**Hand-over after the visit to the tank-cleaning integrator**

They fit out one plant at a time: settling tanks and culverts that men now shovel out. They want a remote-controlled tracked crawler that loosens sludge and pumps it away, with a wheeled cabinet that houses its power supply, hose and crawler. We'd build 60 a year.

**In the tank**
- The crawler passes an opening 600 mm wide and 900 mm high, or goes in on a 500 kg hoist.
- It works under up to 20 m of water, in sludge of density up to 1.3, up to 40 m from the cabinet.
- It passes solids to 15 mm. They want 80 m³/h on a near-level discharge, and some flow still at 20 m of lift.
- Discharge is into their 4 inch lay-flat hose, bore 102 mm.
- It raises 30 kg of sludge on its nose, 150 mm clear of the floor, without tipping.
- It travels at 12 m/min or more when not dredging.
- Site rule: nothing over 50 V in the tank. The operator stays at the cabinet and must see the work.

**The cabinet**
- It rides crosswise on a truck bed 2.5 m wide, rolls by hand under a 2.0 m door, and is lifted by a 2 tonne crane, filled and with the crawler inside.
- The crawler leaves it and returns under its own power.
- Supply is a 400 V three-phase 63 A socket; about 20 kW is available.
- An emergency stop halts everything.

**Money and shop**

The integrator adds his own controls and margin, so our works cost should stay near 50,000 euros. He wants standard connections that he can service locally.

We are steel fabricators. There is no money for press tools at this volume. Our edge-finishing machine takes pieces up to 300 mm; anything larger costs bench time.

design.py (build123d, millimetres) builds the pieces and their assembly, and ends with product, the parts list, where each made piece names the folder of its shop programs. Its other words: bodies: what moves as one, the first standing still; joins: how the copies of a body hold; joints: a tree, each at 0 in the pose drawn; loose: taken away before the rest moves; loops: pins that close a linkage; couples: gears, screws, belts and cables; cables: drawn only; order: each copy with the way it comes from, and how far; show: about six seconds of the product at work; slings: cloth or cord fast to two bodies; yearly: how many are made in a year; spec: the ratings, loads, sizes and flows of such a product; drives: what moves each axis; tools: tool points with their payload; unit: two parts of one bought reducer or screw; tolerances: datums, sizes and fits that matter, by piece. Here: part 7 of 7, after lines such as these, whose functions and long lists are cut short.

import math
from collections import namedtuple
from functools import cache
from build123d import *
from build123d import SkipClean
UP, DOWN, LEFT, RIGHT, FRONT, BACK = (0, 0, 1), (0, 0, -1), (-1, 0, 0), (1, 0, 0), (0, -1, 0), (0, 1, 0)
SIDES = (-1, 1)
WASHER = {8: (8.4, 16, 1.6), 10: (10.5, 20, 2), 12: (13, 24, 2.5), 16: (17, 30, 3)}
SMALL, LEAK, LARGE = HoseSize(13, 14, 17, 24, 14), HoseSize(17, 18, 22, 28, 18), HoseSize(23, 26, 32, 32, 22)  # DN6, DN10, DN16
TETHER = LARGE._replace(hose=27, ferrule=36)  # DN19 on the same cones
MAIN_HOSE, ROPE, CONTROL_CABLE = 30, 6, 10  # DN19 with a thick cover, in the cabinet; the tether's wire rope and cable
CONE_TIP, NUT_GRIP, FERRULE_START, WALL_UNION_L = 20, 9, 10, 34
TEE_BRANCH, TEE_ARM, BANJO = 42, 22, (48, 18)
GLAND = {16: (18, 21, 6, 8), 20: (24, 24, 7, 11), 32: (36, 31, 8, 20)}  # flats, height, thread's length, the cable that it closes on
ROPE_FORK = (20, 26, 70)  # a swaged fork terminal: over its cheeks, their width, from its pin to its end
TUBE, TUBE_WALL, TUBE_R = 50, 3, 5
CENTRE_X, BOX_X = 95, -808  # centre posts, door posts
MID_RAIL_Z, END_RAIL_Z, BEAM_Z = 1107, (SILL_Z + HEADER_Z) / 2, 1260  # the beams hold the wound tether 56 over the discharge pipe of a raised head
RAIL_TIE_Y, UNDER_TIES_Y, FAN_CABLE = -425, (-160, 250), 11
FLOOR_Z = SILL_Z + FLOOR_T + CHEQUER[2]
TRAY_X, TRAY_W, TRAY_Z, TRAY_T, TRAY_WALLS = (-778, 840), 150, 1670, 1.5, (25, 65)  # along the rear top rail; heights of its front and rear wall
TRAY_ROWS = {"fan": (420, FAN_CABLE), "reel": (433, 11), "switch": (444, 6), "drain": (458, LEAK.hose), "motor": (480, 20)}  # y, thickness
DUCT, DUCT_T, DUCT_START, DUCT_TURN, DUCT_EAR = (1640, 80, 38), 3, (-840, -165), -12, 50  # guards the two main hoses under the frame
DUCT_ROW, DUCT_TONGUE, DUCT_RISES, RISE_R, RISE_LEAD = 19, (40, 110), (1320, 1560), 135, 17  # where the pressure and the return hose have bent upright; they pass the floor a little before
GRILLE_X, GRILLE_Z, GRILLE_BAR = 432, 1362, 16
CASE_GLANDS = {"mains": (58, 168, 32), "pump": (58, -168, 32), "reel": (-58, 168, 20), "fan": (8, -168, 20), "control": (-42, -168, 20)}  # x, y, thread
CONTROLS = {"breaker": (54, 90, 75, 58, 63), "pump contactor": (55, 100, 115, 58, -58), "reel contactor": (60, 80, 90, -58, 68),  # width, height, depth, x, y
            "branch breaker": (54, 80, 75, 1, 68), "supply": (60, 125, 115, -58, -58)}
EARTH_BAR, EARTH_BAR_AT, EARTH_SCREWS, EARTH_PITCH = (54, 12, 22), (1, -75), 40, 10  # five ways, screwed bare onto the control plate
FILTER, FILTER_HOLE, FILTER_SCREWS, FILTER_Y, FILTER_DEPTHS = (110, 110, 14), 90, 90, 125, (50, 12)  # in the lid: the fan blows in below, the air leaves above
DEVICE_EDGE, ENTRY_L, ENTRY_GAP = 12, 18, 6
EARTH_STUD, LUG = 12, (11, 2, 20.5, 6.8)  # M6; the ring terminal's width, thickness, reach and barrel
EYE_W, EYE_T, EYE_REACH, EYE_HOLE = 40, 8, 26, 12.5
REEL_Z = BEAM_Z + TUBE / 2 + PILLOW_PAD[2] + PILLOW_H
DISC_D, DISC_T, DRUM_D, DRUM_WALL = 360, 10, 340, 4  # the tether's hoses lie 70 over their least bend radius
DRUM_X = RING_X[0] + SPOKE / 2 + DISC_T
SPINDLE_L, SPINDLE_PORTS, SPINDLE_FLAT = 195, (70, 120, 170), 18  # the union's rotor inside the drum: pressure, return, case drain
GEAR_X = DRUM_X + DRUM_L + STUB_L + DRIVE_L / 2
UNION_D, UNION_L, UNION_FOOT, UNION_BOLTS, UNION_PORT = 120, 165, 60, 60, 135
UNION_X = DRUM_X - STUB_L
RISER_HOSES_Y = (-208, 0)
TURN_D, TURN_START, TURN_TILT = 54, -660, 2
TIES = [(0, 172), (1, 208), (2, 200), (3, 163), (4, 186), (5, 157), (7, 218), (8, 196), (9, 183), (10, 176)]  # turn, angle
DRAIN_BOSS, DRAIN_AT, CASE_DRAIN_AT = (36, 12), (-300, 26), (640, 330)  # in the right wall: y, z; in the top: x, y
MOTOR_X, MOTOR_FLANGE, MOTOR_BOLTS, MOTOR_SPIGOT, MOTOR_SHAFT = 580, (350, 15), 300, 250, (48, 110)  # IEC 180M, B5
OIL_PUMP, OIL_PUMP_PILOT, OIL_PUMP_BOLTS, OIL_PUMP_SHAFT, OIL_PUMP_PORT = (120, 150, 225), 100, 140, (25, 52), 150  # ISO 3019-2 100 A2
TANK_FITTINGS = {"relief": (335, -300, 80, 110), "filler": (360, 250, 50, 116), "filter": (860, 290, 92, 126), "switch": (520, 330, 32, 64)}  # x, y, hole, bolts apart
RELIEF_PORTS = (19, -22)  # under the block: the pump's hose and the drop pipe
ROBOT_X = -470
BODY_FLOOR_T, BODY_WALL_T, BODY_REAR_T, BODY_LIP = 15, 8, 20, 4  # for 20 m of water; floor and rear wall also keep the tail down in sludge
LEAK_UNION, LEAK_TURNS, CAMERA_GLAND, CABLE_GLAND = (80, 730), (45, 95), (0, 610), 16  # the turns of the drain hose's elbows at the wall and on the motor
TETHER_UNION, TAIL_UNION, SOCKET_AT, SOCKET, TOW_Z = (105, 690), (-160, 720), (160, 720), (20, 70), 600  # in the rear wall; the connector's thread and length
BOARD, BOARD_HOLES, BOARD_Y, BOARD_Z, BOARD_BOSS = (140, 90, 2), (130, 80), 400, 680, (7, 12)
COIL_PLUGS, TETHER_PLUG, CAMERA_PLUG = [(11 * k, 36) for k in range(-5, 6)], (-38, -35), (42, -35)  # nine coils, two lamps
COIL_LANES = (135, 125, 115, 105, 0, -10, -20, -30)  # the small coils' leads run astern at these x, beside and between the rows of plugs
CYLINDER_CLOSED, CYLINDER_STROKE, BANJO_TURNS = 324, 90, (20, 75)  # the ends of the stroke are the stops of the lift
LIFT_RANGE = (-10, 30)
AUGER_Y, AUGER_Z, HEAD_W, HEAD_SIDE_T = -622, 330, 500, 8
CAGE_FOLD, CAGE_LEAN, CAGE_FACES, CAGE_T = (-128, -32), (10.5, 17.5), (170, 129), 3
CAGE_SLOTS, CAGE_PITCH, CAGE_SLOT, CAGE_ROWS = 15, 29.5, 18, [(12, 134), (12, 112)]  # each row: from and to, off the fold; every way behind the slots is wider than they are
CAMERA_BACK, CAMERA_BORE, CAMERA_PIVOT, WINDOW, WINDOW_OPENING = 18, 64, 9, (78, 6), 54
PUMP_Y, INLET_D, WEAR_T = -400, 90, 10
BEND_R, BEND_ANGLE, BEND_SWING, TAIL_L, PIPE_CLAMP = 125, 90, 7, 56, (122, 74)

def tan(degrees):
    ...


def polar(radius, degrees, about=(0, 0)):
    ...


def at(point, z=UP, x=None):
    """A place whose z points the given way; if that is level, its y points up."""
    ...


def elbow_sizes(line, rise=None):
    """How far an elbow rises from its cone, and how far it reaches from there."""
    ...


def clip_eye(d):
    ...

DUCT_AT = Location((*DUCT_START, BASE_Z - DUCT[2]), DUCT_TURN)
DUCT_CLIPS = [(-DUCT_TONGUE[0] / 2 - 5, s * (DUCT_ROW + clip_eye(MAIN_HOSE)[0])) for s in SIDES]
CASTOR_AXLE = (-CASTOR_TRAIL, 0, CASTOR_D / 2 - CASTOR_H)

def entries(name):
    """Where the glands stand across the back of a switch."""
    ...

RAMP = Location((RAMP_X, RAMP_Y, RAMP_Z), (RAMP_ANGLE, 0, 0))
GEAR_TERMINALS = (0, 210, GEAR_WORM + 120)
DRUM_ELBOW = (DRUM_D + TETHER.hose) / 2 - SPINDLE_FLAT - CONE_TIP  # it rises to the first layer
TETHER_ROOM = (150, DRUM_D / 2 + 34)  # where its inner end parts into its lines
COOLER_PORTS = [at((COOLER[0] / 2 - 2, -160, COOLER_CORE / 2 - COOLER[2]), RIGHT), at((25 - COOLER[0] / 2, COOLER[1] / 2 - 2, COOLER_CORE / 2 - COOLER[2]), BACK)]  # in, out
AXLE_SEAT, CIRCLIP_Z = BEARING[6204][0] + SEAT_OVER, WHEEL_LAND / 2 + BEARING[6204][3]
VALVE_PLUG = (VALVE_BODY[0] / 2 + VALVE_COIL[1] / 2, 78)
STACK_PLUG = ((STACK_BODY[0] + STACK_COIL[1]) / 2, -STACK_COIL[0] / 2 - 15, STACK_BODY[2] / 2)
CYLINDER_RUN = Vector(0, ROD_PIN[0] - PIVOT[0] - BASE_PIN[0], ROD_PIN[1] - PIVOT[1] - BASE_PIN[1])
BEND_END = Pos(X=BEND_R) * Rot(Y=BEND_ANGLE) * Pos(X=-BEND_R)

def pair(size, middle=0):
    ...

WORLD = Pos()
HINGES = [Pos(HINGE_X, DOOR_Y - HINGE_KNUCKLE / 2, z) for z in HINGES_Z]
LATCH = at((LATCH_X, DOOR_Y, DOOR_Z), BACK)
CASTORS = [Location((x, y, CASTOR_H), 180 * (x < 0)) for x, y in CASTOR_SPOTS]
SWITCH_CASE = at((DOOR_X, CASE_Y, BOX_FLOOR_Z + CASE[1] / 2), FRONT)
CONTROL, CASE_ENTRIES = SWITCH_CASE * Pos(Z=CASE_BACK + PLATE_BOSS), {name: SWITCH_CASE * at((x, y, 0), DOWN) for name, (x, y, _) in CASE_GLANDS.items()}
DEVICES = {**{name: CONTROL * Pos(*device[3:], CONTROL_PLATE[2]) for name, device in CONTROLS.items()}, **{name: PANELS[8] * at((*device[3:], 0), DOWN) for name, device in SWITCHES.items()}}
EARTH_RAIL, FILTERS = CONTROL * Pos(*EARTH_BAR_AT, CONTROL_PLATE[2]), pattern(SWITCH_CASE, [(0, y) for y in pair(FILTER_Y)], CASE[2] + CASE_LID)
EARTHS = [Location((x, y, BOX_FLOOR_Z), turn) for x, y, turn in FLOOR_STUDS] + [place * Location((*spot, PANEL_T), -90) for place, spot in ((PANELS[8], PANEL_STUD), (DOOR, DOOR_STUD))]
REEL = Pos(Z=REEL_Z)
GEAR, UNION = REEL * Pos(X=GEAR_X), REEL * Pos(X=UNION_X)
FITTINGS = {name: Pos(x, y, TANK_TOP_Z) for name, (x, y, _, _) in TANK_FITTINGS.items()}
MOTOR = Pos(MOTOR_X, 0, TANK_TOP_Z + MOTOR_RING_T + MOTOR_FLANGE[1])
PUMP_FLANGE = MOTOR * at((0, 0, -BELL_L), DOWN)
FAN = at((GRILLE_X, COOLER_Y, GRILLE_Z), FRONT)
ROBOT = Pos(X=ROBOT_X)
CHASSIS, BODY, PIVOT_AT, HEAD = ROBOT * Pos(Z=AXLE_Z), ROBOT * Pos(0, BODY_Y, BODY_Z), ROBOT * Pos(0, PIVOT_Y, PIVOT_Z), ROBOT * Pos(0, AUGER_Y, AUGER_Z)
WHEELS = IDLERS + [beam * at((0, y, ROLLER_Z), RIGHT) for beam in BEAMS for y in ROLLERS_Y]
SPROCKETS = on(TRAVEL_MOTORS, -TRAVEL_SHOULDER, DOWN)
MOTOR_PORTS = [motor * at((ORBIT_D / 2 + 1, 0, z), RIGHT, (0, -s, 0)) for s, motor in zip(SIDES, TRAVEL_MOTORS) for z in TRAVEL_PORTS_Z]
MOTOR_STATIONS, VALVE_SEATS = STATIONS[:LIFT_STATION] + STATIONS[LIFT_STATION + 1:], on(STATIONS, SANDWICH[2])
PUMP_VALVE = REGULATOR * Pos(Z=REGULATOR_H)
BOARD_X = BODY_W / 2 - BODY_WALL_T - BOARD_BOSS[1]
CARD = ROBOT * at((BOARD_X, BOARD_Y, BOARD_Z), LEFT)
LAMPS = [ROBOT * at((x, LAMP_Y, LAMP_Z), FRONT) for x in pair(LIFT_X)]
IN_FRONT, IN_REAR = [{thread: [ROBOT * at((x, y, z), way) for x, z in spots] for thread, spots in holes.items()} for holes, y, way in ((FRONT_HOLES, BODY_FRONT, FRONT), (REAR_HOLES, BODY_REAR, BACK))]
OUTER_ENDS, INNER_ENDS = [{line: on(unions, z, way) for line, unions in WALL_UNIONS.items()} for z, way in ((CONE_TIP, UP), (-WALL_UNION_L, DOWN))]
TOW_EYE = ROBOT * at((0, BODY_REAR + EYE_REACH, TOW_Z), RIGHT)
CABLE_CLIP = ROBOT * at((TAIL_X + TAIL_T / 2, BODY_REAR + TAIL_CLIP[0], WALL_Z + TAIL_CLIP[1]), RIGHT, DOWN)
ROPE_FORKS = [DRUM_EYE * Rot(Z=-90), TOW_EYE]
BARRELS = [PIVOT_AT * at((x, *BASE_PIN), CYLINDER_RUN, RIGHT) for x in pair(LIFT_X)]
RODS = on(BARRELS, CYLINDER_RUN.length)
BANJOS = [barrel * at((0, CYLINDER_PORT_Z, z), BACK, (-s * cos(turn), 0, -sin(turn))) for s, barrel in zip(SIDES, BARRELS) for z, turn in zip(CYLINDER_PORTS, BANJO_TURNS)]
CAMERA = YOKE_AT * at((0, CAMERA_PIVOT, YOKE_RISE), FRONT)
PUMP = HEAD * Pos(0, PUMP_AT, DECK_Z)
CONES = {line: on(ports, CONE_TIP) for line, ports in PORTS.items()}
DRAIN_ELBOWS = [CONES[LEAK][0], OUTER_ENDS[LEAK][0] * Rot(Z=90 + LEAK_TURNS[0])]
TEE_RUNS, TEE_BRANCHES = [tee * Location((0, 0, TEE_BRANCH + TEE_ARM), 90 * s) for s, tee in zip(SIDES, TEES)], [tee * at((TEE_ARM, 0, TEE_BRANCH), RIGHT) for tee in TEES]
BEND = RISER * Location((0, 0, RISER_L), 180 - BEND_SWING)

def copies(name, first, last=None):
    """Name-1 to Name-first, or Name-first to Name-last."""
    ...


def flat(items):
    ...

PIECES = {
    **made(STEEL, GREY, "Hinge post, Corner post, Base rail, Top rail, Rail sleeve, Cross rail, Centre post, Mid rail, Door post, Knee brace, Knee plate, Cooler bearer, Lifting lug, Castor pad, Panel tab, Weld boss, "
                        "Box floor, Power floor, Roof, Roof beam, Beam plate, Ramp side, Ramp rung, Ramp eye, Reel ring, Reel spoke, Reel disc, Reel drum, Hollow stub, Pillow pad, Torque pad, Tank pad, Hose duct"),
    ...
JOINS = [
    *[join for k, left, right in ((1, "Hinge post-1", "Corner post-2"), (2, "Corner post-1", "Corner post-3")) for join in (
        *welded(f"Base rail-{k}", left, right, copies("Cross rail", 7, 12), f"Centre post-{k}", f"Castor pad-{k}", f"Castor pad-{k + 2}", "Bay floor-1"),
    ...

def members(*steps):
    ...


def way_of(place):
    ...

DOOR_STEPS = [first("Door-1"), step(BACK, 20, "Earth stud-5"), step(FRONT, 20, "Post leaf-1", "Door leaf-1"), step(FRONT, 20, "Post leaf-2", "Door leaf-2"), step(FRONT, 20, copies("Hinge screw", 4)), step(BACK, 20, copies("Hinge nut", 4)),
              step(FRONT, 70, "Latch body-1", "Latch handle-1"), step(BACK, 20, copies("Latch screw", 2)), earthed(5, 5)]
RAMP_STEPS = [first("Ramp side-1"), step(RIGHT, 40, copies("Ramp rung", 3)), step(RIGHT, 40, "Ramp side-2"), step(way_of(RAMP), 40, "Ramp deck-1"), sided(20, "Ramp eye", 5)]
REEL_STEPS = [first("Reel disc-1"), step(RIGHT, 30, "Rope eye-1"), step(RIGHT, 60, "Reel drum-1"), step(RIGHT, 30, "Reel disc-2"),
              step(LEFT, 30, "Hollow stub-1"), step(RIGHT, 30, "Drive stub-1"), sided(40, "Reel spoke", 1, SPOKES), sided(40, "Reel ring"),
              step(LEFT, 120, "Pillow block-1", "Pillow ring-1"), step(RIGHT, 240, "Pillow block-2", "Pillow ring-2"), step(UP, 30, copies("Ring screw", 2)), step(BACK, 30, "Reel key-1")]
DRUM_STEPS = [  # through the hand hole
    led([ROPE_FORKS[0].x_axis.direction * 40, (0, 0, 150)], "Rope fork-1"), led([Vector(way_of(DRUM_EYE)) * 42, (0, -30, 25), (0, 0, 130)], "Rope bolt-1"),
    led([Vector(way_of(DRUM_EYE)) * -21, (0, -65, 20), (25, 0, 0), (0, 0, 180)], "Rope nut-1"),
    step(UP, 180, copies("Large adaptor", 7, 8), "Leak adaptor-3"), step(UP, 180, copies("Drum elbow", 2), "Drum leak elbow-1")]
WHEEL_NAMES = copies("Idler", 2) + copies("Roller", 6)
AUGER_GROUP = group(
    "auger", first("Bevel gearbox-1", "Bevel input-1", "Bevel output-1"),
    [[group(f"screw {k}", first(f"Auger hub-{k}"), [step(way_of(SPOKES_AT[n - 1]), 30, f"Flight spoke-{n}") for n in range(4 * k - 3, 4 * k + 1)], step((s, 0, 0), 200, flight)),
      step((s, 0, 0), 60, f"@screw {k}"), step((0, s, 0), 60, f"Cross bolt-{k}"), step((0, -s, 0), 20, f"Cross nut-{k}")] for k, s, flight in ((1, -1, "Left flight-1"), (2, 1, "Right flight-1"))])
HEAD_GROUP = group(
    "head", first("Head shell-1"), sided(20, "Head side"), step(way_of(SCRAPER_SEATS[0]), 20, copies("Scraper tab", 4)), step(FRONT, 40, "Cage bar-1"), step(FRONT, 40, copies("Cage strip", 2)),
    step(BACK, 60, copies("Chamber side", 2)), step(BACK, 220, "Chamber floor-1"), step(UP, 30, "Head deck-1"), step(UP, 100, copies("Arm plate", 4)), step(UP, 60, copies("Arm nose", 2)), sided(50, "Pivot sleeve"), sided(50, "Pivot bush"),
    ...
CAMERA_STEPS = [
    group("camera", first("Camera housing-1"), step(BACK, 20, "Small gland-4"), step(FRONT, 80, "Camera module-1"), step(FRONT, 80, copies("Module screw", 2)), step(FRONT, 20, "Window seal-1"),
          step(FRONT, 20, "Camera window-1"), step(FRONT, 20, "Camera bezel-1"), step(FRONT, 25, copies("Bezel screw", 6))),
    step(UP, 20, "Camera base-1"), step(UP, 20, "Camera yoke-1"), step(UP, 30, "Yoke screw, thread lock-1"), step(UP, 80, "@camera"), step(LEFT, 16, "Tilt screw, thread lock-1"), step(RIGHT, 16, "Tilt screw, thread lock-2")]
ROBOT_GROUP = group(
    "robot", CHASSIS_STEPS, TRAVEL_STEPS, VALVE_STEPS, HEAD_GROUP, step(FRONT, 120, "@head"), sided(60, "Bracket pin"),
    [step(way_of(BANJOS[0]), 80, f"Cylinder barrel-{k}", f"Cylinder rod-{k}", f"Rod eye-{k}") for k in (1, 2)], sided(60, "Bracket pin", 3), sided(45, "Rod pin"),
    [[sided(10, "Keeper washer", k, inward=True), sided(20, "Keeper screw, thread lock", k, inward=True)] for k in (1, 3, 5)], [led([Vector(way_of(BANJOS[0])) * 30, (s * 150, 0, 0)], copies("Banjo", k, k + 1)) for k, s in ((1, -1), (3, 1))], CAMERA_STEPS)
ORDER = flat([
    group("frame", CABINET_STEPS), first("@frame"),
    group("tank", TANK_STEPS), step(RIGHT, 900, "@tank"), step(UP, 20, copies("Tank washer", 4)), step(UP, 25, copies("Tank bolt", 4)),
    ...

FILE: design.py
KEEPER_SETS = [[f"Keeper washer-{k}", f"Keeper screw, thread lock-{k}"] for k in range(1, 8)]
HANDS = ("left", "right")
WHEEL_JOINTS = [f"{hand} idler" for hand in HANDS] + [f"{hand} roller {k}" for hand in HANDS for k in (1, 2, 3)]
ROBOT_BODIES = {
    **{f"{hand} sprocket": [f"Travel shaft-{k}", f"Sprocket hub-{k}", f"Sprocket-{k}", f"Stub washer-{k}", f"Keeper screw, thread lock-{k + 7}"] for k, hand in enumerate(HANDS, 1)},
    **{name: [wheel, *copies("Wheel outer ring", 2 * k - 1, 2 * k), *copies("Wheel seal", 2 * k - 1, 2 * k)] for k, (name, wheel) in enumerate(zip(WHEEL_JOINTS, WHEEL_NAMES), 1)},
    **{f"{hand} barrel": [f"Cylinder barrel-{k}", *copies("Banjo", 2 * k - 1, 2 * k)] for k, hand in enumerate(HANDS, 1)},
    **{f"{hand} rod": [f"Cylinder rod-{k}", f"Rod eye-{k}"] for k, hand in enumerate(HANDS, 1)},
    "auger": [name for name in members(AUGER_GROUP) if name not in ("Bevel gearbox-1", "Bevel input-1")] + copies("Shaft inner ring", 2) + copies("Auger seal sleeve", 2),
    "auger drive": ["Bevel input-1", "Auger coupling-1", "Auger motor shaft-1"],
    "impeller": ["Pump shaft-1", "Impeller-1", "Seal head-1", "Pump coupling-1", "Pump motor shaft-1", *copies("Pump key", 2), *copies("Shaft inner ring", 3, 4), *KEEPER_SETS[6]]}
ROBOT_BODIES["head"] = [name for name in members(HEAD_GROUP, CAMERA_STEPS) if name not in flat(list(ROBOT_BODIES.values()))] + copies("Rod pin", 2) + KEEPER_SETS[4] + KEEPER_SETS[5]
ROBOT_BODIES["crawler"] = [name for name in members(ROBOT_GROUP) if name not in flat(list(ROBOT_BODIES.values()))]


def hinge(name, on, place, axis, moves=None, **more):
    return {"name": name, "type": "hinge", "on": on, "moves": moves or name, "at": list(place.position), "axis": list(axis), **more}


def via(body, place, *points):
    return [(body, (place * Pos(*point)).position) for point in points]


def out_of(body, place, start, run):
    """Leaves along the z of a place; without a run it goes straight on to the next point."""
    return via(body, place, (0, 0, start), (0, 0, start + run))[:1 + (run > 0)]


def into(body, place, start, run):
    return out_of(body, place, start, run)[::-1]


def through(body, gland, thread, inner, outer):
    """Goes out through a gland."""
    _, high, length, _ = GLAND[thread]
    return into(body, gland * at((0, 0, 0), DOWN), length, inner) + out_of(body, gland, high, outer)


def cable(d, *legs, finish="#141416 rubber"):
    """Runs straight from point to point, and rounds each corner as widely as its neighbours let it."""
    bodies, points = zip(*flat(legs))
    ways = [(b - a).normalized() for a, b in zip(points, points[1:])]
    sharp = [0, *(tan(u.get_angle(v) / 2) for u, v in zip(ways, ways[1:])), 0]
    stations = [(bodies[0], points[0], ways[0])]
    for k in range(1, len(ways)):
        if sharp[k] > 1e-3:
            reach = sharp[k] * min(8 * d, *((points[k] - points[n]).length / (sharp[k] + sharp[n]) for n in (k - 1, k + 1)))
            stations += [(bodies[k], points[k] - ways[k - 1] * reach, ways[k - 1]), (bodies[k], points[k] + ways[k] * reach, ways[k])]
    stations.append((bodies[-1], points[-1], ways[-1]))
    stations = [s for s, after in zip(stations, stations[1:]) if (s[1] - after[1]).length > 1] + stations[-1:]
    return {"d": d, "finish": finish, "through": [[body, [round(c, 1) for c in point], [round(c, 3) for c in way]] for body, point, way in stations]}


def from_end(line, cone, run, body="crawler"):
    return out_of(body, cone, FERRULE_START + line.ferrule, run)


def from_elbow(line, cone, run, body="crawler", rise=None):
    rise, reach = elbow_sizes(line, rise)
    return out_of(body, cone * at((reach, 0, rise), RIGHT), 0, run)


def to_wall(line, k, run):
    """From inside the body to one of its unions."""
    return from_end(line, INNER_ENDS[line][k], run)[::-1]


def from_wall(line, k, run):
    return from_end(line, OUTER_ENDS[line][k], run)


def to_banjo(body, banjo, run):
    return into(body, banjo * at((BANJO[0], 0, BANJO[1]), RIGHT), 0, run)


def inside(*points):
    return via("crawler", ROBOT, *points)


def over_head(*points):
    return via("head", ROBOT, *points)


def fixed(*points):
    return via("frame", WORLD, *points)


def to_plug(spot, run):
    return into("crawler", CARD * Pos(*spot), BOARD[2], run)


def at_device(name, x, depth, end, run):
    """From the top (end 1) or the bottom (-1) of a device on the control plate."""
    return out_of("frame", DEVICES[name] * at((x, end * CONTROLS[name][1] / 2, depth), (0, end, 0)), 0, run)


def out_of_case(name, inner, outer):
    return through("frame", CASE_ENTRIES[name], CASE_GLANDS[name][2], inner, outer)


def behind(name, k, run):
    """From one of the glands in the back of a switch."""
    return out_of("frame", DEVICES[name] * at((entries(name)[k], 0, 0), DOWN), ENTRY_L, run)


def from_lug(k, run):
    return out_of("door" if k == len(EARTHS) else "frame", EARTHS[k - 1] * at((LUG[2], 0, WASHER[8][2] + LUG[3] / 2), RIGHT), 0, run)


def in_case(*points):
    return via("frame", SWITCH_CASE, *points)


def core_of(name, d, turn, run):
    """The earth core of a cable, from where that is stripped inside its gland."""
    x, y, thread = CASE_GLANDS[name]
    return out_of("frame", SWITCH_CASE * Pos(*polar((GLAND[thread][3] + d) / 2, turn, (x, y))), GLAND[thread][2], run)


def to_earth(way, end, run):
    """Into the top (end 1) or the bottom (-1) of one of the earth bar's ways."""
    return into("frame", EARTH_RAIL * at((way * EARTH_PITCH, end * EARTH_BAR[1] / 2, EARTH_BAR[2] / 2), (0, end, 0)), 0, run)


def in_tray(name, *xs):
    y, d = TRAY_ROWS[name]
    return fixed(*[(x, y, TRAY_Z + TRAY_T + (d + 1) / 2) for x in xs])


def in_duct(k, lead):
    """Through its clip, along the duct, and up through its grommet in the floor."""
    x, y, z = DUCT_RISES[k], SIDES[k] * DUCT_ROW, DUCT_T + clip_eye(MAIN_HOSE)[1]
    return via("frame", DUCT_AT, (lead, y, z), (DUCT_CLIPS[k][0], y, z), (x - RISE_R, y, z), (x, y, z), (x, y, z + RISE_R), (x, y, z + 2 * RISE_R))


def to_reel(x, up):
    """One of the tether's lines, loose between the robot's tail and the winding; x and up: its place in the bundle."""
    return fixed((-60 + x, 700 + up + x, 800 + up), (-50 + x, 480 + 0.6 * up, 1010 + 0.8 * up), (-42 + x, 195 + 0.6 * up, REEL_Z - 154 + 0.8 * up))


EARTH_WIRE = "#8fb01e plastic"
COILS = [(seat, s) for s in SIDES[::-1] for seat in VALVE_SEATS]
UNION_PORTS = [UNION * at((-UNION_PORT, 0, 0), way) for way in (FRONT, DOWN, BACK)]
WALL_X = UNION_X - UNION_PORT
RAIL_UNDER, RAIL_TOP = [BEAM_Z + z for z in pair((TUBE + FAN_CABLE) / 2 + 1)]
CABLES = [
    # Slurry pump: pressure, return and case drain, in loops that follow the whole lift
    *[cable(LARGE.hose, from_wall(LARGE, k, 150), from_elbow(LARGE, CONES[LARGE][4 + k], 105, "head")[::-1]) for k in (0, 1)],
    cable(LEAK.hose, from_elbow(LEAK, DRAIN_ELBOWS[0], 35, "head"), over_head((-65, -185, 1000)), inside((-90, -100, 895)), from_elbow(LEAK, DRAIN_ELBOWS[1], 30)[::-1]),
    cable(LEAK.hose, to_wall(LEAK, 0, 20)[::-1], inside((85, 60, 755), (-125, 355, 750)), to_wall(LEAK, 1, 45)),
    # Lift: the left tee feeds the cylinders' bases, the right tee their rod ends
    cable(SMALL.hose, from_elbow(SMALL, TEE_RUNS[0], 40), inside((-120, 50, 650)), to_wall(SMALL, 2, 45)),
    cable(SMALL.hose, from_elbow(SMALL, TEE_RUNS[1], 40), inside((165, 30, 660)), to_wall(SMALL, 5, 35)),
    cable(SMALL.hose, from_end(SMALL, TEE_BRANCHES[0], 65), inside((-115, 10, 715)), to_wall(SMALL, 3, 65)),
    cable(SMALL.hose, from_end(SMALL, TEE_BRANCHES[1], 50), inside((125, 350, 700), (-180, 350, 700), (-170, 30, 680)), to_wall(SMALL, 4, 35)),
    *[cable(SMALL.hose, from_wall(SMALL, 2 + k, 45), to_banjo(f"{hand} barrel", BANJOS[2 * k], 65)) for k, hand in enumerate(HANDS)],
    *[cable(SMALL.hose, from_wall(SMALL, 4 + k, 30), via(f"{hand} barrel", ROBOT, (s * 95, -285, 710)), to_banjo(f"{hand} barrel", BANJOS[2 * k + 1], 40)) for k, (s, hand) in enumerate(zip(SIDES, HANDS))],
    # Auger
    *[cable(SMALL.hose, from_elbow(SMALL, CONES[SMALL][k], 30), inside((s * 85, 20, 550)), to_wall(SMALL, k, 25)) for k, s in enumerate(SIDES)],
    cable(SMALL.hose, from_wall(SMALL, 1, 50), over_head((125, -320, 565), (135, -420, 620), (165, -520, 685)), from_end(SMALL, CONES[SMALL][9], 65, "head")[::-1]),
    cable(SMALL.hose, from_wall(SMALL, 0, 50), over_head((55, -300, 600), (110, -385, 600), (180, -495, 720)), from_end(SMALL, CONES[SMALL][8], 105, "head")[::-1]),
    # Tracks
    cable(SMALL.hose, from_end(SMALL, CONES[SMALL][6], 55), inside((-170, 405, 640), (-55, 480, 670)), to_wall(SMALL, 8, 85)),
    cable(SMALL.hose, from_end(SMALL, CONES[SMALL][4], 85), inside((-185, 475, 640)), to_wall(SMALL, 7, 55)),
    cable(SMALL.hose, from_end(SMALL, CONES[SMALL][7], 60), inside((180, 460, 640)), to_wall(SMALL, 9, 55)),
    cable(SMALL.hose, from_end(SMALL, CONES[SMALL][5], 90), inside((180, 380, 685), (40, 400, 675)), to_wall(SMALL, 6, 85)),
    *[cable(SMALL.hose, from_wall(SMALL, 6 + k, 18), to_banjo("crawler", port, 18)) for k, port in enumerate(MOTOR_PORTS)],
    # Tether: the rope, which takes the pull; pressure, return, case drain and control cable reach at least 200 further astern than it does
    cable(ROPE, out_of("crawler", TOW_EYE * at((ROPE_FORK[2], 0, 0), RIGHT), 0, 65), fixed((-375, 650, 705)), to_reel(0, -22)[1:]),
    cable(TETHER.hose, from_end(TETHER, OUTER_ENDS[LARGE][3], 240), fixed((-140, 865, 820)), to_reel(-14, -6)),
    cable(TETHER.hose, from_end(TETHER, OUTER_ENDS[LARGE][2], 190), fixed((-190, 820, 670)), to_reel(14, -6)),
    cable(LEAK.hose, from_wall(LEAK, 1, 180), fixed((-240, 820, 835)), to_reel(9, 17)),
    cable(CONTROL_CABLE, out_of("crawler", IN_REAR[SOCKET[0]][0], SOCKET[1], 60), inside((130, 670, 775)), via("crawler", CABLE_CLIP * Pos(0, *clip_eye(CONTROL_CABLE)), (-40, 0, 0), (55, 0, 0)),
          fixed((-355, 780, 605), (-190, 795, 880)), to_reel(-9, 15)),
    # Coils, lamps and camera
    cable(CONTROL_CABLE, out_of("crawler", IN_REAR[SOCKET[0]][0] * at((0, 0, 0), DOWN), BODY_REAR_T, 35), inside((150, 460, 680)), to_plug(TETHER_PLUG, 55)),
    cable(5, out_of("crawler", PUMP_VALVE * at(STACK_PLUG, RIGHT), 14, 50), inside((155, 250, 720)), to_plug(COIL_PLUGS[8], 60)),
    *[cable(5, via("crawler", seat * Pos(Z=VALVE_PLUG[1] - 14), (s * VALVE_PLUG[0] + 14, 0, 0), (lane, 0, 0)), to_plug(spot, BOARD_X - BOARD[2] - lane)) for (seat, s), lane, spot in zip(COILS, COIL_LANES, COIL_PLUGS[7::-1])],
    cable(8, out_of("crawler", LAMPS[1] * at((0, 0, 0), DOWN), 26, 25), inside((175, -135, 880), (130, -210, 865)), through("crawler", IN_FRONT[CABLE_GLAND][1], CABLE_GLAND, 50, 45)[::-1],
          inside((175, 50, 745)), to_plug(COIL_PLUGS[10], 25)),
    cable(8, out_of("crawler", LAMPS[0] * at((0, 0, 0), DOWN), 26, 25), inside((-175, -135, 880), (-130, -210, 865)), through("crawler", IN_FRONT[CABLE_GLAND][0], CABLE_GLAND, 50, 45)[::-1],
          inside((115, -5, 755), (165, 190, 760)), to_plug(COIL_PLUGS[9], 30)),
    cable(8, out_of("head", CAMERA * at((0, 0, CAMERA_BACK), DOWN), 0, 75), over_head((-115, -520, 680), (-120, -420, 575), (-55, -300, 630)), through("crawler", IN_FRONT[CABLE_GLAND][2], CABLE_GLAND, 50, 60)[::-1],
          inside((190, 20, 630), (185, 245, 650)), to_plug(CAMERA_PLUG, 45)),
    # In the reel: from the union's rotor, and from the rope's eye, to the tether's inner end
    *[cable(line.hose, from_elbow(line, cone, TETHER_ROOM[0] / 2 - elbow_sizes(line)[1], "reel", DRUM_ELBOW)) for line, cone in ((TETHER, CONES[LARGE][6]), (TETHER, CONES[LARGE][7]), (LEAK, CONES[LEAK][2]))],

    cable(CONTROL_CABLE, via("reel", REEL * Pos(X=DRUM_X + SPINDLE_L), (0, 0, 0), (35, 0, 0), (35, 0, DRUM_D / 2 + 10), (35, -TETHER_ROOM[0] / 2, DRUM_D / 2 + 10))),
    cable(ROPE, out_of("reel", ROPE_FORKS[0] * at((ROPE_FORK[2], 0, 0), RIGHT), 0, 20), via("reel", REEL * Pos(X=DRUM_X + EYE_REACH), (0, -47, 182), (5, -135, 120), (TURN_START - DRUM_X - EYE_REACH, -160, 85))),
    # Power unit: pump, relief block, union; union, cooler, filter; the case drain goes from the union straight to the tank
    cable(MAIN_HOSE, out_of("frame", PUMP_FLANGE * at((0, OIL_PUMP[1] / 2, OIL_PUMP_PORT), BACK), 40, 160), into("frame", FITTINGS["relief"] * at((RELIEF_PORTS[0], 0, 0), DOWN), 40, 220)),
    cable(MAIN_HOSE, out_of("frame", UNION_PORTS[0], UNION_D / 2 + 18, 130), fixed((WALL_X, RISER_HOSES_Y[0], 980), (WALL_X, -440, 730), (WALL_X, -560, 480), (-980, -460, 280), (-1014, -390, 145)),
          in_duct(0, -160), fixed((470, -590, 610)), into("frame", FITTINGS["relief"] * at((0, -33, 45), FRONT), 40, 90)),
    cable(MAIN_HOSE, out_of("frame", UNION_PORTS[1], UNION_D / 2 + 18, 280), fixed((WALL_X, -300, 630), (WALL_X, -385, 400), (-1037, -360, 150)),
          in_duct(1, -205), fixed((840, -430, 1055)), into("frame", FAN * COOLER_PORTS[0], 52, 165)),
    cable(MAIN_HOSE, out_of("frame", FAN * COOLER_PORTS[1], 52, 135), fixed((895, -180, 1725), (890, -175, 715)), into("frame", FITTINGS["filter"] * at((0, -45, 42), FRONT), 45, 90)),
    # Earth: from the inlet to the frame, and from the frame to the switch panel and, with a loop for its swing, to the door
    cable(6, behind("inlet", 1, 40), from_lug(1, 50)[::-1], finish=EARTH_WIRE),
    cable(6, from_lug(2, 80), from_lug(4, 35)[::-1], finish=EARTH_WIRE),
    cable(6, from_lug(3, 80), fixed((-930, -520, 1380), (-1000, -515, 1430)), via("door", EARTHS[4], (LUG[2] + 45, 0, 50)), from_lug(5, 45)[::-1], finish=EARTH_WIRE),
    # In the case the earth cores of the mains cable and of the three motors' cables, and the power supply's, meet on the earth bar
    cable(6, core_of("mains", 6, 180, 85), in_case((20, 30, 115)), to_earth(1, 1, 35), finish=EARTH_WIRE),
    cable(6, core_of("pump", 6, 180, 25), to_earth(2, -1, 45), finish=EARTH_WIRE),
    cable(3, core_of("reel", 3, 0, 125), in_case((0, 30, 115)), to_earth(-1, 1, 35), finish=EARTH_WIRE),
    cable(3, core_of("fan", 3, 180, 25), to_earth(0, -1, 40), finish=EARTH_WIRE),
    cable(3, at_device("supply", 5, 11, -1, 10), to_earth(-2, -1, 50), finish=EARTH_WIRE),
    # Mains: 4 x 10 mm2 in cables of 20, and single cores of 10 mm2 behind the breaker; 1.5 mm2 behind the branch breaker
    cable(20, behind("inlet", 0, 70), behind("isolator", 0, 70)[::-1]),
    cable(20, behind("isolator", 1, 250), out_of_case("mains", 60, 250)[::-1], at_device("breaker", 0, 47, 1, 0)),
    *[cable(7, at_device("breaker", x, 47, -1, 0), at_device("pump contactor", x, 47, 1, 0)) for x in (-14, 0, 14)],
    *[cable(7, at_device("breaker", x, 21 + 0.7 * x, -1, 22), at_device("branch breaker", x, 21 + 0.7 * x, -1, 32)[::-1]) for x in (-14, 0, 14)],
    cable(8, at_device("branch breaker", 0, 15, 1, 26), at_device("reel contactor", 0, 15, 1, 26)[::-1]),
    cable(8, at_device("branch breaker", -12, 55, 1, 28), at_device("supply", 15, 107, 1, 131)[::-1]),
    cable(8, at_device("branch breaker", 12, 55, 1, 28), at_device("pump contactor", -12, 100, 1, 144)[::-1]),
    # Through the trimmed slot and along the tray to the power unit; the fan's cable goes on along the reel's rail
    cable(20, at_device("pump contactor", 0, 47, -1, 0), out_of_case("pump", 60, 75), fixed((-925, -50, 1565)), in_tray("motor", -945, 740), fixed((792, 330, 1685), (792, 40, 1550)), via("frame", MOTOR, (792 - MOTOR_X, 40, 335))),
    cable(LEAK.hose, out_of("frame", UNION_PORTS[2], UNION_D / 2 + 18, 120), fixed((-900, 320, 1645)), in_tray("drain", -885, 535), fixed((CASE_DRAIN_AT[0], CASE_DRAIN_AT[1], 1685)), from_end(LEAK, CONES[LEAK][1], 0, "frame")),
    cable(11, at_device("reel contactor", 0, 47, 1, 0), out_of_case("reel", 60, 105), in_tray("reel", -845, GEAR_X), via("frame", GEAR * Pos(GEAR_TERMINALS), (0, 0, 90), (0, 0, 0))),
    cable(FAN_CABLE, at_device("pump contactor", -18, 90, -1, 50), out_of_case("fan", 45, 50), fixed((-930, -145, 1545)), in_tray("fan", -845, 125), fixed((130, 350, 1675), (130, 345, 1210),
          (CENTRE_X, 295, RAIL_UNDER), (CENTRE_X, -210, RAIL_UNDER), (140, -275, 1230), (130, -330, 1295), (CENTRE_X, -385, RAIL_TOP), (CENTRE_X, -500, RAIL_TOP),
          (CENTRE_X + 100, -500, RAIL_TOP), (GRILLE_X, -500, GRILLE_Z - 108), (GRILLE_X, -500, GRILLE_Z - 52))),
    # 24 V
    cable(11, at_device("supply", 16, 30, -1, 0), out_of_case("control", 43, 40), fixed((-960, -220, 1530)), behind("receiver", 1, 300)[::-1]),
    cable(5, at_device("supply", 0, 40, 1, 0), at_device("reel contactor", 0, 40, -1, 0)),
    cable(5, at_device("supply", 20, 105, -1, 25), at_device("pump contactor", 10, 105, -1, 37)[::-1]),
    cable(4, at_device("supply", 20, 80, 1, 20), in_case((-10, 20, 85), (5, -95, 60)), into("frame", FILTERS[0] * at((0, 25, 0), DOWN), FILTER_DEPTHS[0], 35)),
    cable(7, behind("stop", 0, 45), behind("receiver", 0, 45)[::-1]),
    cable(10, behind("receiver", 2, 60), fixed((-905, 420, 1575)), into("frame", UNION * Pos(X=-UNION_L + 4), UNION_D / 2, 135)),
    cable(7, behind("monitor", 0, 80), into("frame", UNION * Pos(X=-UNION_L + 20), UNION_D / 2, 175)),
    cable(6, behind("receiver", 3, 95), in_tray("switch", -825, TANK_FITTINGS["switch"][0]), fixed((*TANK_FITTINGS["switch"][:2], 1675)), into("frame", FITTINGS["switch"], 45, 0)),
    cable(6, out_of("frame", FITTINGS["switch"] * at((0, -18, 30), FRONT), 0, 50), fixed((400, 150, 720)), into("frame", FITTINGS["relief"] * at((0, 33, 60), BACK), 60, 200)),
]
CYLINDER_RANGE = [CYLINDER_CLOSED - CYLINDER_RUN.length, CYLINDER_CLOSED + CYLINDER_STROKE - CYLINDER_RUN.length]

product = {
    "name": "Tracked sludge dredging robot with hose and power cabinet",
    "yearly": 60,
    "pieces": PIECES,
    "bodies": {
        "frame": ["Base rail-1"],
        "door": [name for name in members(DOOR_STEPS) if name not in ("Post leaf-1", "Post leaf-2", "Latch handle-1")],
        "latch": ["Latch handle-1", "Latch cam-1", "Cam screw, thread lock-1"],
        "ramp": members(RAMP_STEPS),
        "reel": [name for name in members(REEL_STEPS, DRUM_STEPS) if "block" not in name]
        + ["Tether-1", *copies("Tether tie", len(TIES)), "Reel gear output-1", "Union rotor-1", *copies("Union screw, thread lock", 2), "Stub washer-3", "Keeper screw, thread lock-10"],
        "oil pump": ["Main motor shaft-1", "Jaw coupling-1", "Oil pump shaft-1"],
        "fan": ["Fan rotor-1"],
        **{f"swivel {k}": [f"Castor fork-{k}"] for k in range(1, 5)},
        **{f"castor {k}": [f"Castor wheel-{k}"] for k in range(1, 5)},
        **ROBOT_BODIES},
    "joins": JOINS,
    "joints": [
        hinge("door", "frame", HINGES[0], DOWN, range=[0, 164], after={"latch": 90}, holds_by="hand"),
        hinge("latch", "door", LATCH, BACK, range=[0, 90], holds_by=["Latch body-1", "Latch handle-1"]),
        # At 0 the ramp hangs in its chains. Unhooked, it goes down to the floor; it folds right in only when the robot is out
        hinge("ramp", "frame", RAMP, RIGHT, range=[-46, 73], holds_by="hand"),
        hinge("reel", "frame", REEL, RIGHT),
        hinge("oil pump", "frame", MOTOR, UP),
        hinge("fan", "frame", FAN, FRONT),
        *[hinge(f"swivel {k}", "frame", castor, UP) for k, castor in enumerate(CASTORS, 1)],
        *[hinge(f"castor {k}", f"swivel {k}", castor * Pos(*CASTOR_AXLE), BACK) for k, castor in enumerate(CASTORS, 1)],
        # The robot stands free in the bay: it is hoisted out forward, or backs down the ramp, and runs as far as its tether
        {"name": "drive out", "type": "slide", "on": "frame", "moves": "crawler", "at": [ROBOT_X, 0, FLOOR_Z], "axis": list(FRONT), "range": [0, 300], "loose": True},
        *[hinge(f"{hand} track", "crawler", place, RIGHT, f"{hand} sprocket") for hand, place in zip(HANDS, SPROCKETS)],
        *[hinge(name, "crawler", place, RIGHT) for name, place in zip(WHEEL_JOINTS, WHEELS)],
        hinge("lift", "crawler", PIVOT_AT, LEFT, "head", range=list(LIFT_RANGE)),  # the head goes below 0 only when it is clear of the cabinet's sill
        *[hinge(f"{hand} barrel", "crawler", place, LEFT, range=[-10, 50]) for hand, place in zip(HANDS, BARRELS)],
        *[{"name": f"{hand} rod", "type": "slide", "on": f"{hand} barrel", "moves": f"{hand} rod", "at": list(place.position), "axis": list(way_of(place)), "range": CYLINDER_RANGE} for hand, place in zip(HANDS, RODS)],
        hinge("auger", "head", HEAD, RIGHT),
        hinge("auger drive", "head", HEAD, UP),
        hinge("impeller", "head", PUMP, UP)],
    "loops": [{"between": [f"{hand} rod", "head"], "at": list(place.position), "axis": list(RIGHT)} for hand, place in zip(HANDS, RODS)],
    "couples": [
        {"follows": "auger drive", "drive": "auger", "ratio": 1, "between": ["Bevel input-1", "Bevel output-1"], "unit": True},
        *[{"follows": name, "drive": f"{hand} track", "between": [wheel, f"Sprocket-{k}"], "belt": f"Track-{k}"} for k, hand in enumerate(HANDS, 1) for name, wheel in zip(WHEEL_JOINTS, WHEEL_NAMES) if name.startswith(hand)]],
    "slings": [[chain, "frame", "ramp"] for chain in copies("Ramp chain", 2)],
    "tolerances": {wheel: {"features": [{"at": [0, 0, z], "size": "JS7"} for z in pair(CIRCLIP_Z)]} for wheel in ("Idler", "Roller")},  # about the bore as drawn, which makes N7
    "drives": [  # The tracks' brake is their valves' shut ports, the lift's its check plate; the lift's figures are those of both cylinders
        *[{"joint": f"{hand} track", "by": [f"Travel motor-{k}", f"Travel shaft-{k}"], "rated": 360, "peak": 450, "speed": 136, "brake": True} for k, hand in enumerate(HANDS, 1)],
        {"joint": "lift", "by": ["Cylinder barrel-1", "Cylinder rod-1"], "rated": 2360, "peak": 2680, "speed": 10, "brake": True},
        {"joint": "auger", "by": ["Auger motor-1", "Auger motor shaft-1"], "rated": 240, "peak": 300, "speed": 180},
        {"joint": "impeller", "by": ["Pump motor-1", "Pump motor shaft-1"], "rated": 36, "peak": 54, "speed": 14100},
        {"joint": "reel", "by": ["Reel gear motor-1", "Reel gear output-1"], "rated": 400, "peak": 450, "speed": 60, "brake": True},
        {"joint": "oil pump", "by": ["Main motor-1", "Main motor shaft-1"], "rated": 120, "peak": 260, "speed": 8820},
        {"joint": "fan", "by": ["Fan motor-1", "Fan rotor-1"], "rated": 1.2, "peak": 2.4, "speed": 8400}],
    "tools": [{"on": "Cage-1", "at": [ROBOT_X, AUGER_Y + CAGE_FOLD[0], AUGER_Z + CAGE_FOLD[1]], "payload_kg": 30}],
    # Supply: 400 V 3~ 40 A from the inlet, through the isolator, into the metal case: breaker, soft starter (pump motor 35 A) and branch breaker of 6 A.
    # From that to the reversing contactor (reel motor 2 A and its brake), through a contact of the soft starter to the fan (0.5 A), and to the power supply.
    # The oil pump may turn one way only: on a socket with the wrong phase sequence the soft starter trips, and doesn't start it.
    # Earth: the mains cable's core, each motor's and the power supply's end on the earth bar, which bonds the bare control plate, the case and its brass glands.
    # The case's fan (24 V, 0.13 A, from the power supply) carries the switchgear's 50 W off in 35 m3/h of filtered air, which that warms by 4 K.
    # 24 V 10 A from that supply, which is set to 26 V for the tether's drop, to the monitor and the receiver; through the receiver's safety relay to both contactors' coils,
    # through the tank switch to the unloading valve (0.8 A), and through slip ring, tether (7 A at most) and its connector to the valve board.
    # The stop button opens the safety relay: the contactors drop, the reel's brake closes, the oil pump unloads and the valves centre. Hot or low oil unloads the pump too.
    # Valve board: RS-485 from the receiver, which the handset commands; eight outputs of 1.2 A for the small valves' coils, one of 1.5 A for the pump valve's, two of 0.4 A for the lamps, 24 V for the camera, whose video pair runs on to the monitor.
    # Oil: the pump gives what is drawn, up to 70 L/min, and cuts off at 16 MPa, so the relief valve stays shut and all the flow comes back through the cooler.
    # Dredging takes 65 L/min: 57 through the regulator for the slurry pump, 5 for the auger, 3 for the tracks at creep. The oil pump's limit of 17 kW then holds 13.8 MPa.
    # Of that the tether loses 1.2, the regulator 0.6, the valve 0.3, manifold and tubes 0.5, and union, cooler and filter 0.5: 10.7 MPa are left for the slurry pump's 36 N m. It stalls at the cut-off, with 54 N m.
    # Travel at full speed takes 12 L/min. The relief plates hold auger and tracks to 13 MPa, which gives their peak torque.
    # The tether's rope is pinned to the drum and to the body, and is the first of its lines to go taut. The reel slips at 450 N m, which is 2.3 kN on the first layer.
    "cables": CABLES,
    "order": ORDER,
    "show": [
        {"move": {"oil pump": 720, "fan": 720, "lift": 25}, "seconds": 1.5},
        {"move": {"drive out": 220, "left track": 120, "right track": 120, "reel": -45, "oil pump": 1800, "fan": 1800}, "seconds": 2, "steady": True},
        {"move": {"lift": -10, "auger": 120, "impeller": 720}, "seconds": 1.5},
        {"move": {"auger": 480, "impeller": 3600, "oil pump": 3240, "fan": 3240}, "seconds": 1.5, "steady": True}],
    "spec": {"grams": 1380000, "volts": 400, "watts": 20000, "depth_m": 20,
             "flows": [{"of": "water", "bar": 2, "in": list((PUMP * Pos(Z=WEAR_T / 2)).position), "out": list((BEND * BEND_END * Pos(Z=TAIL_L - 5)).position), "bore": CAGE_SLOT}]},
}
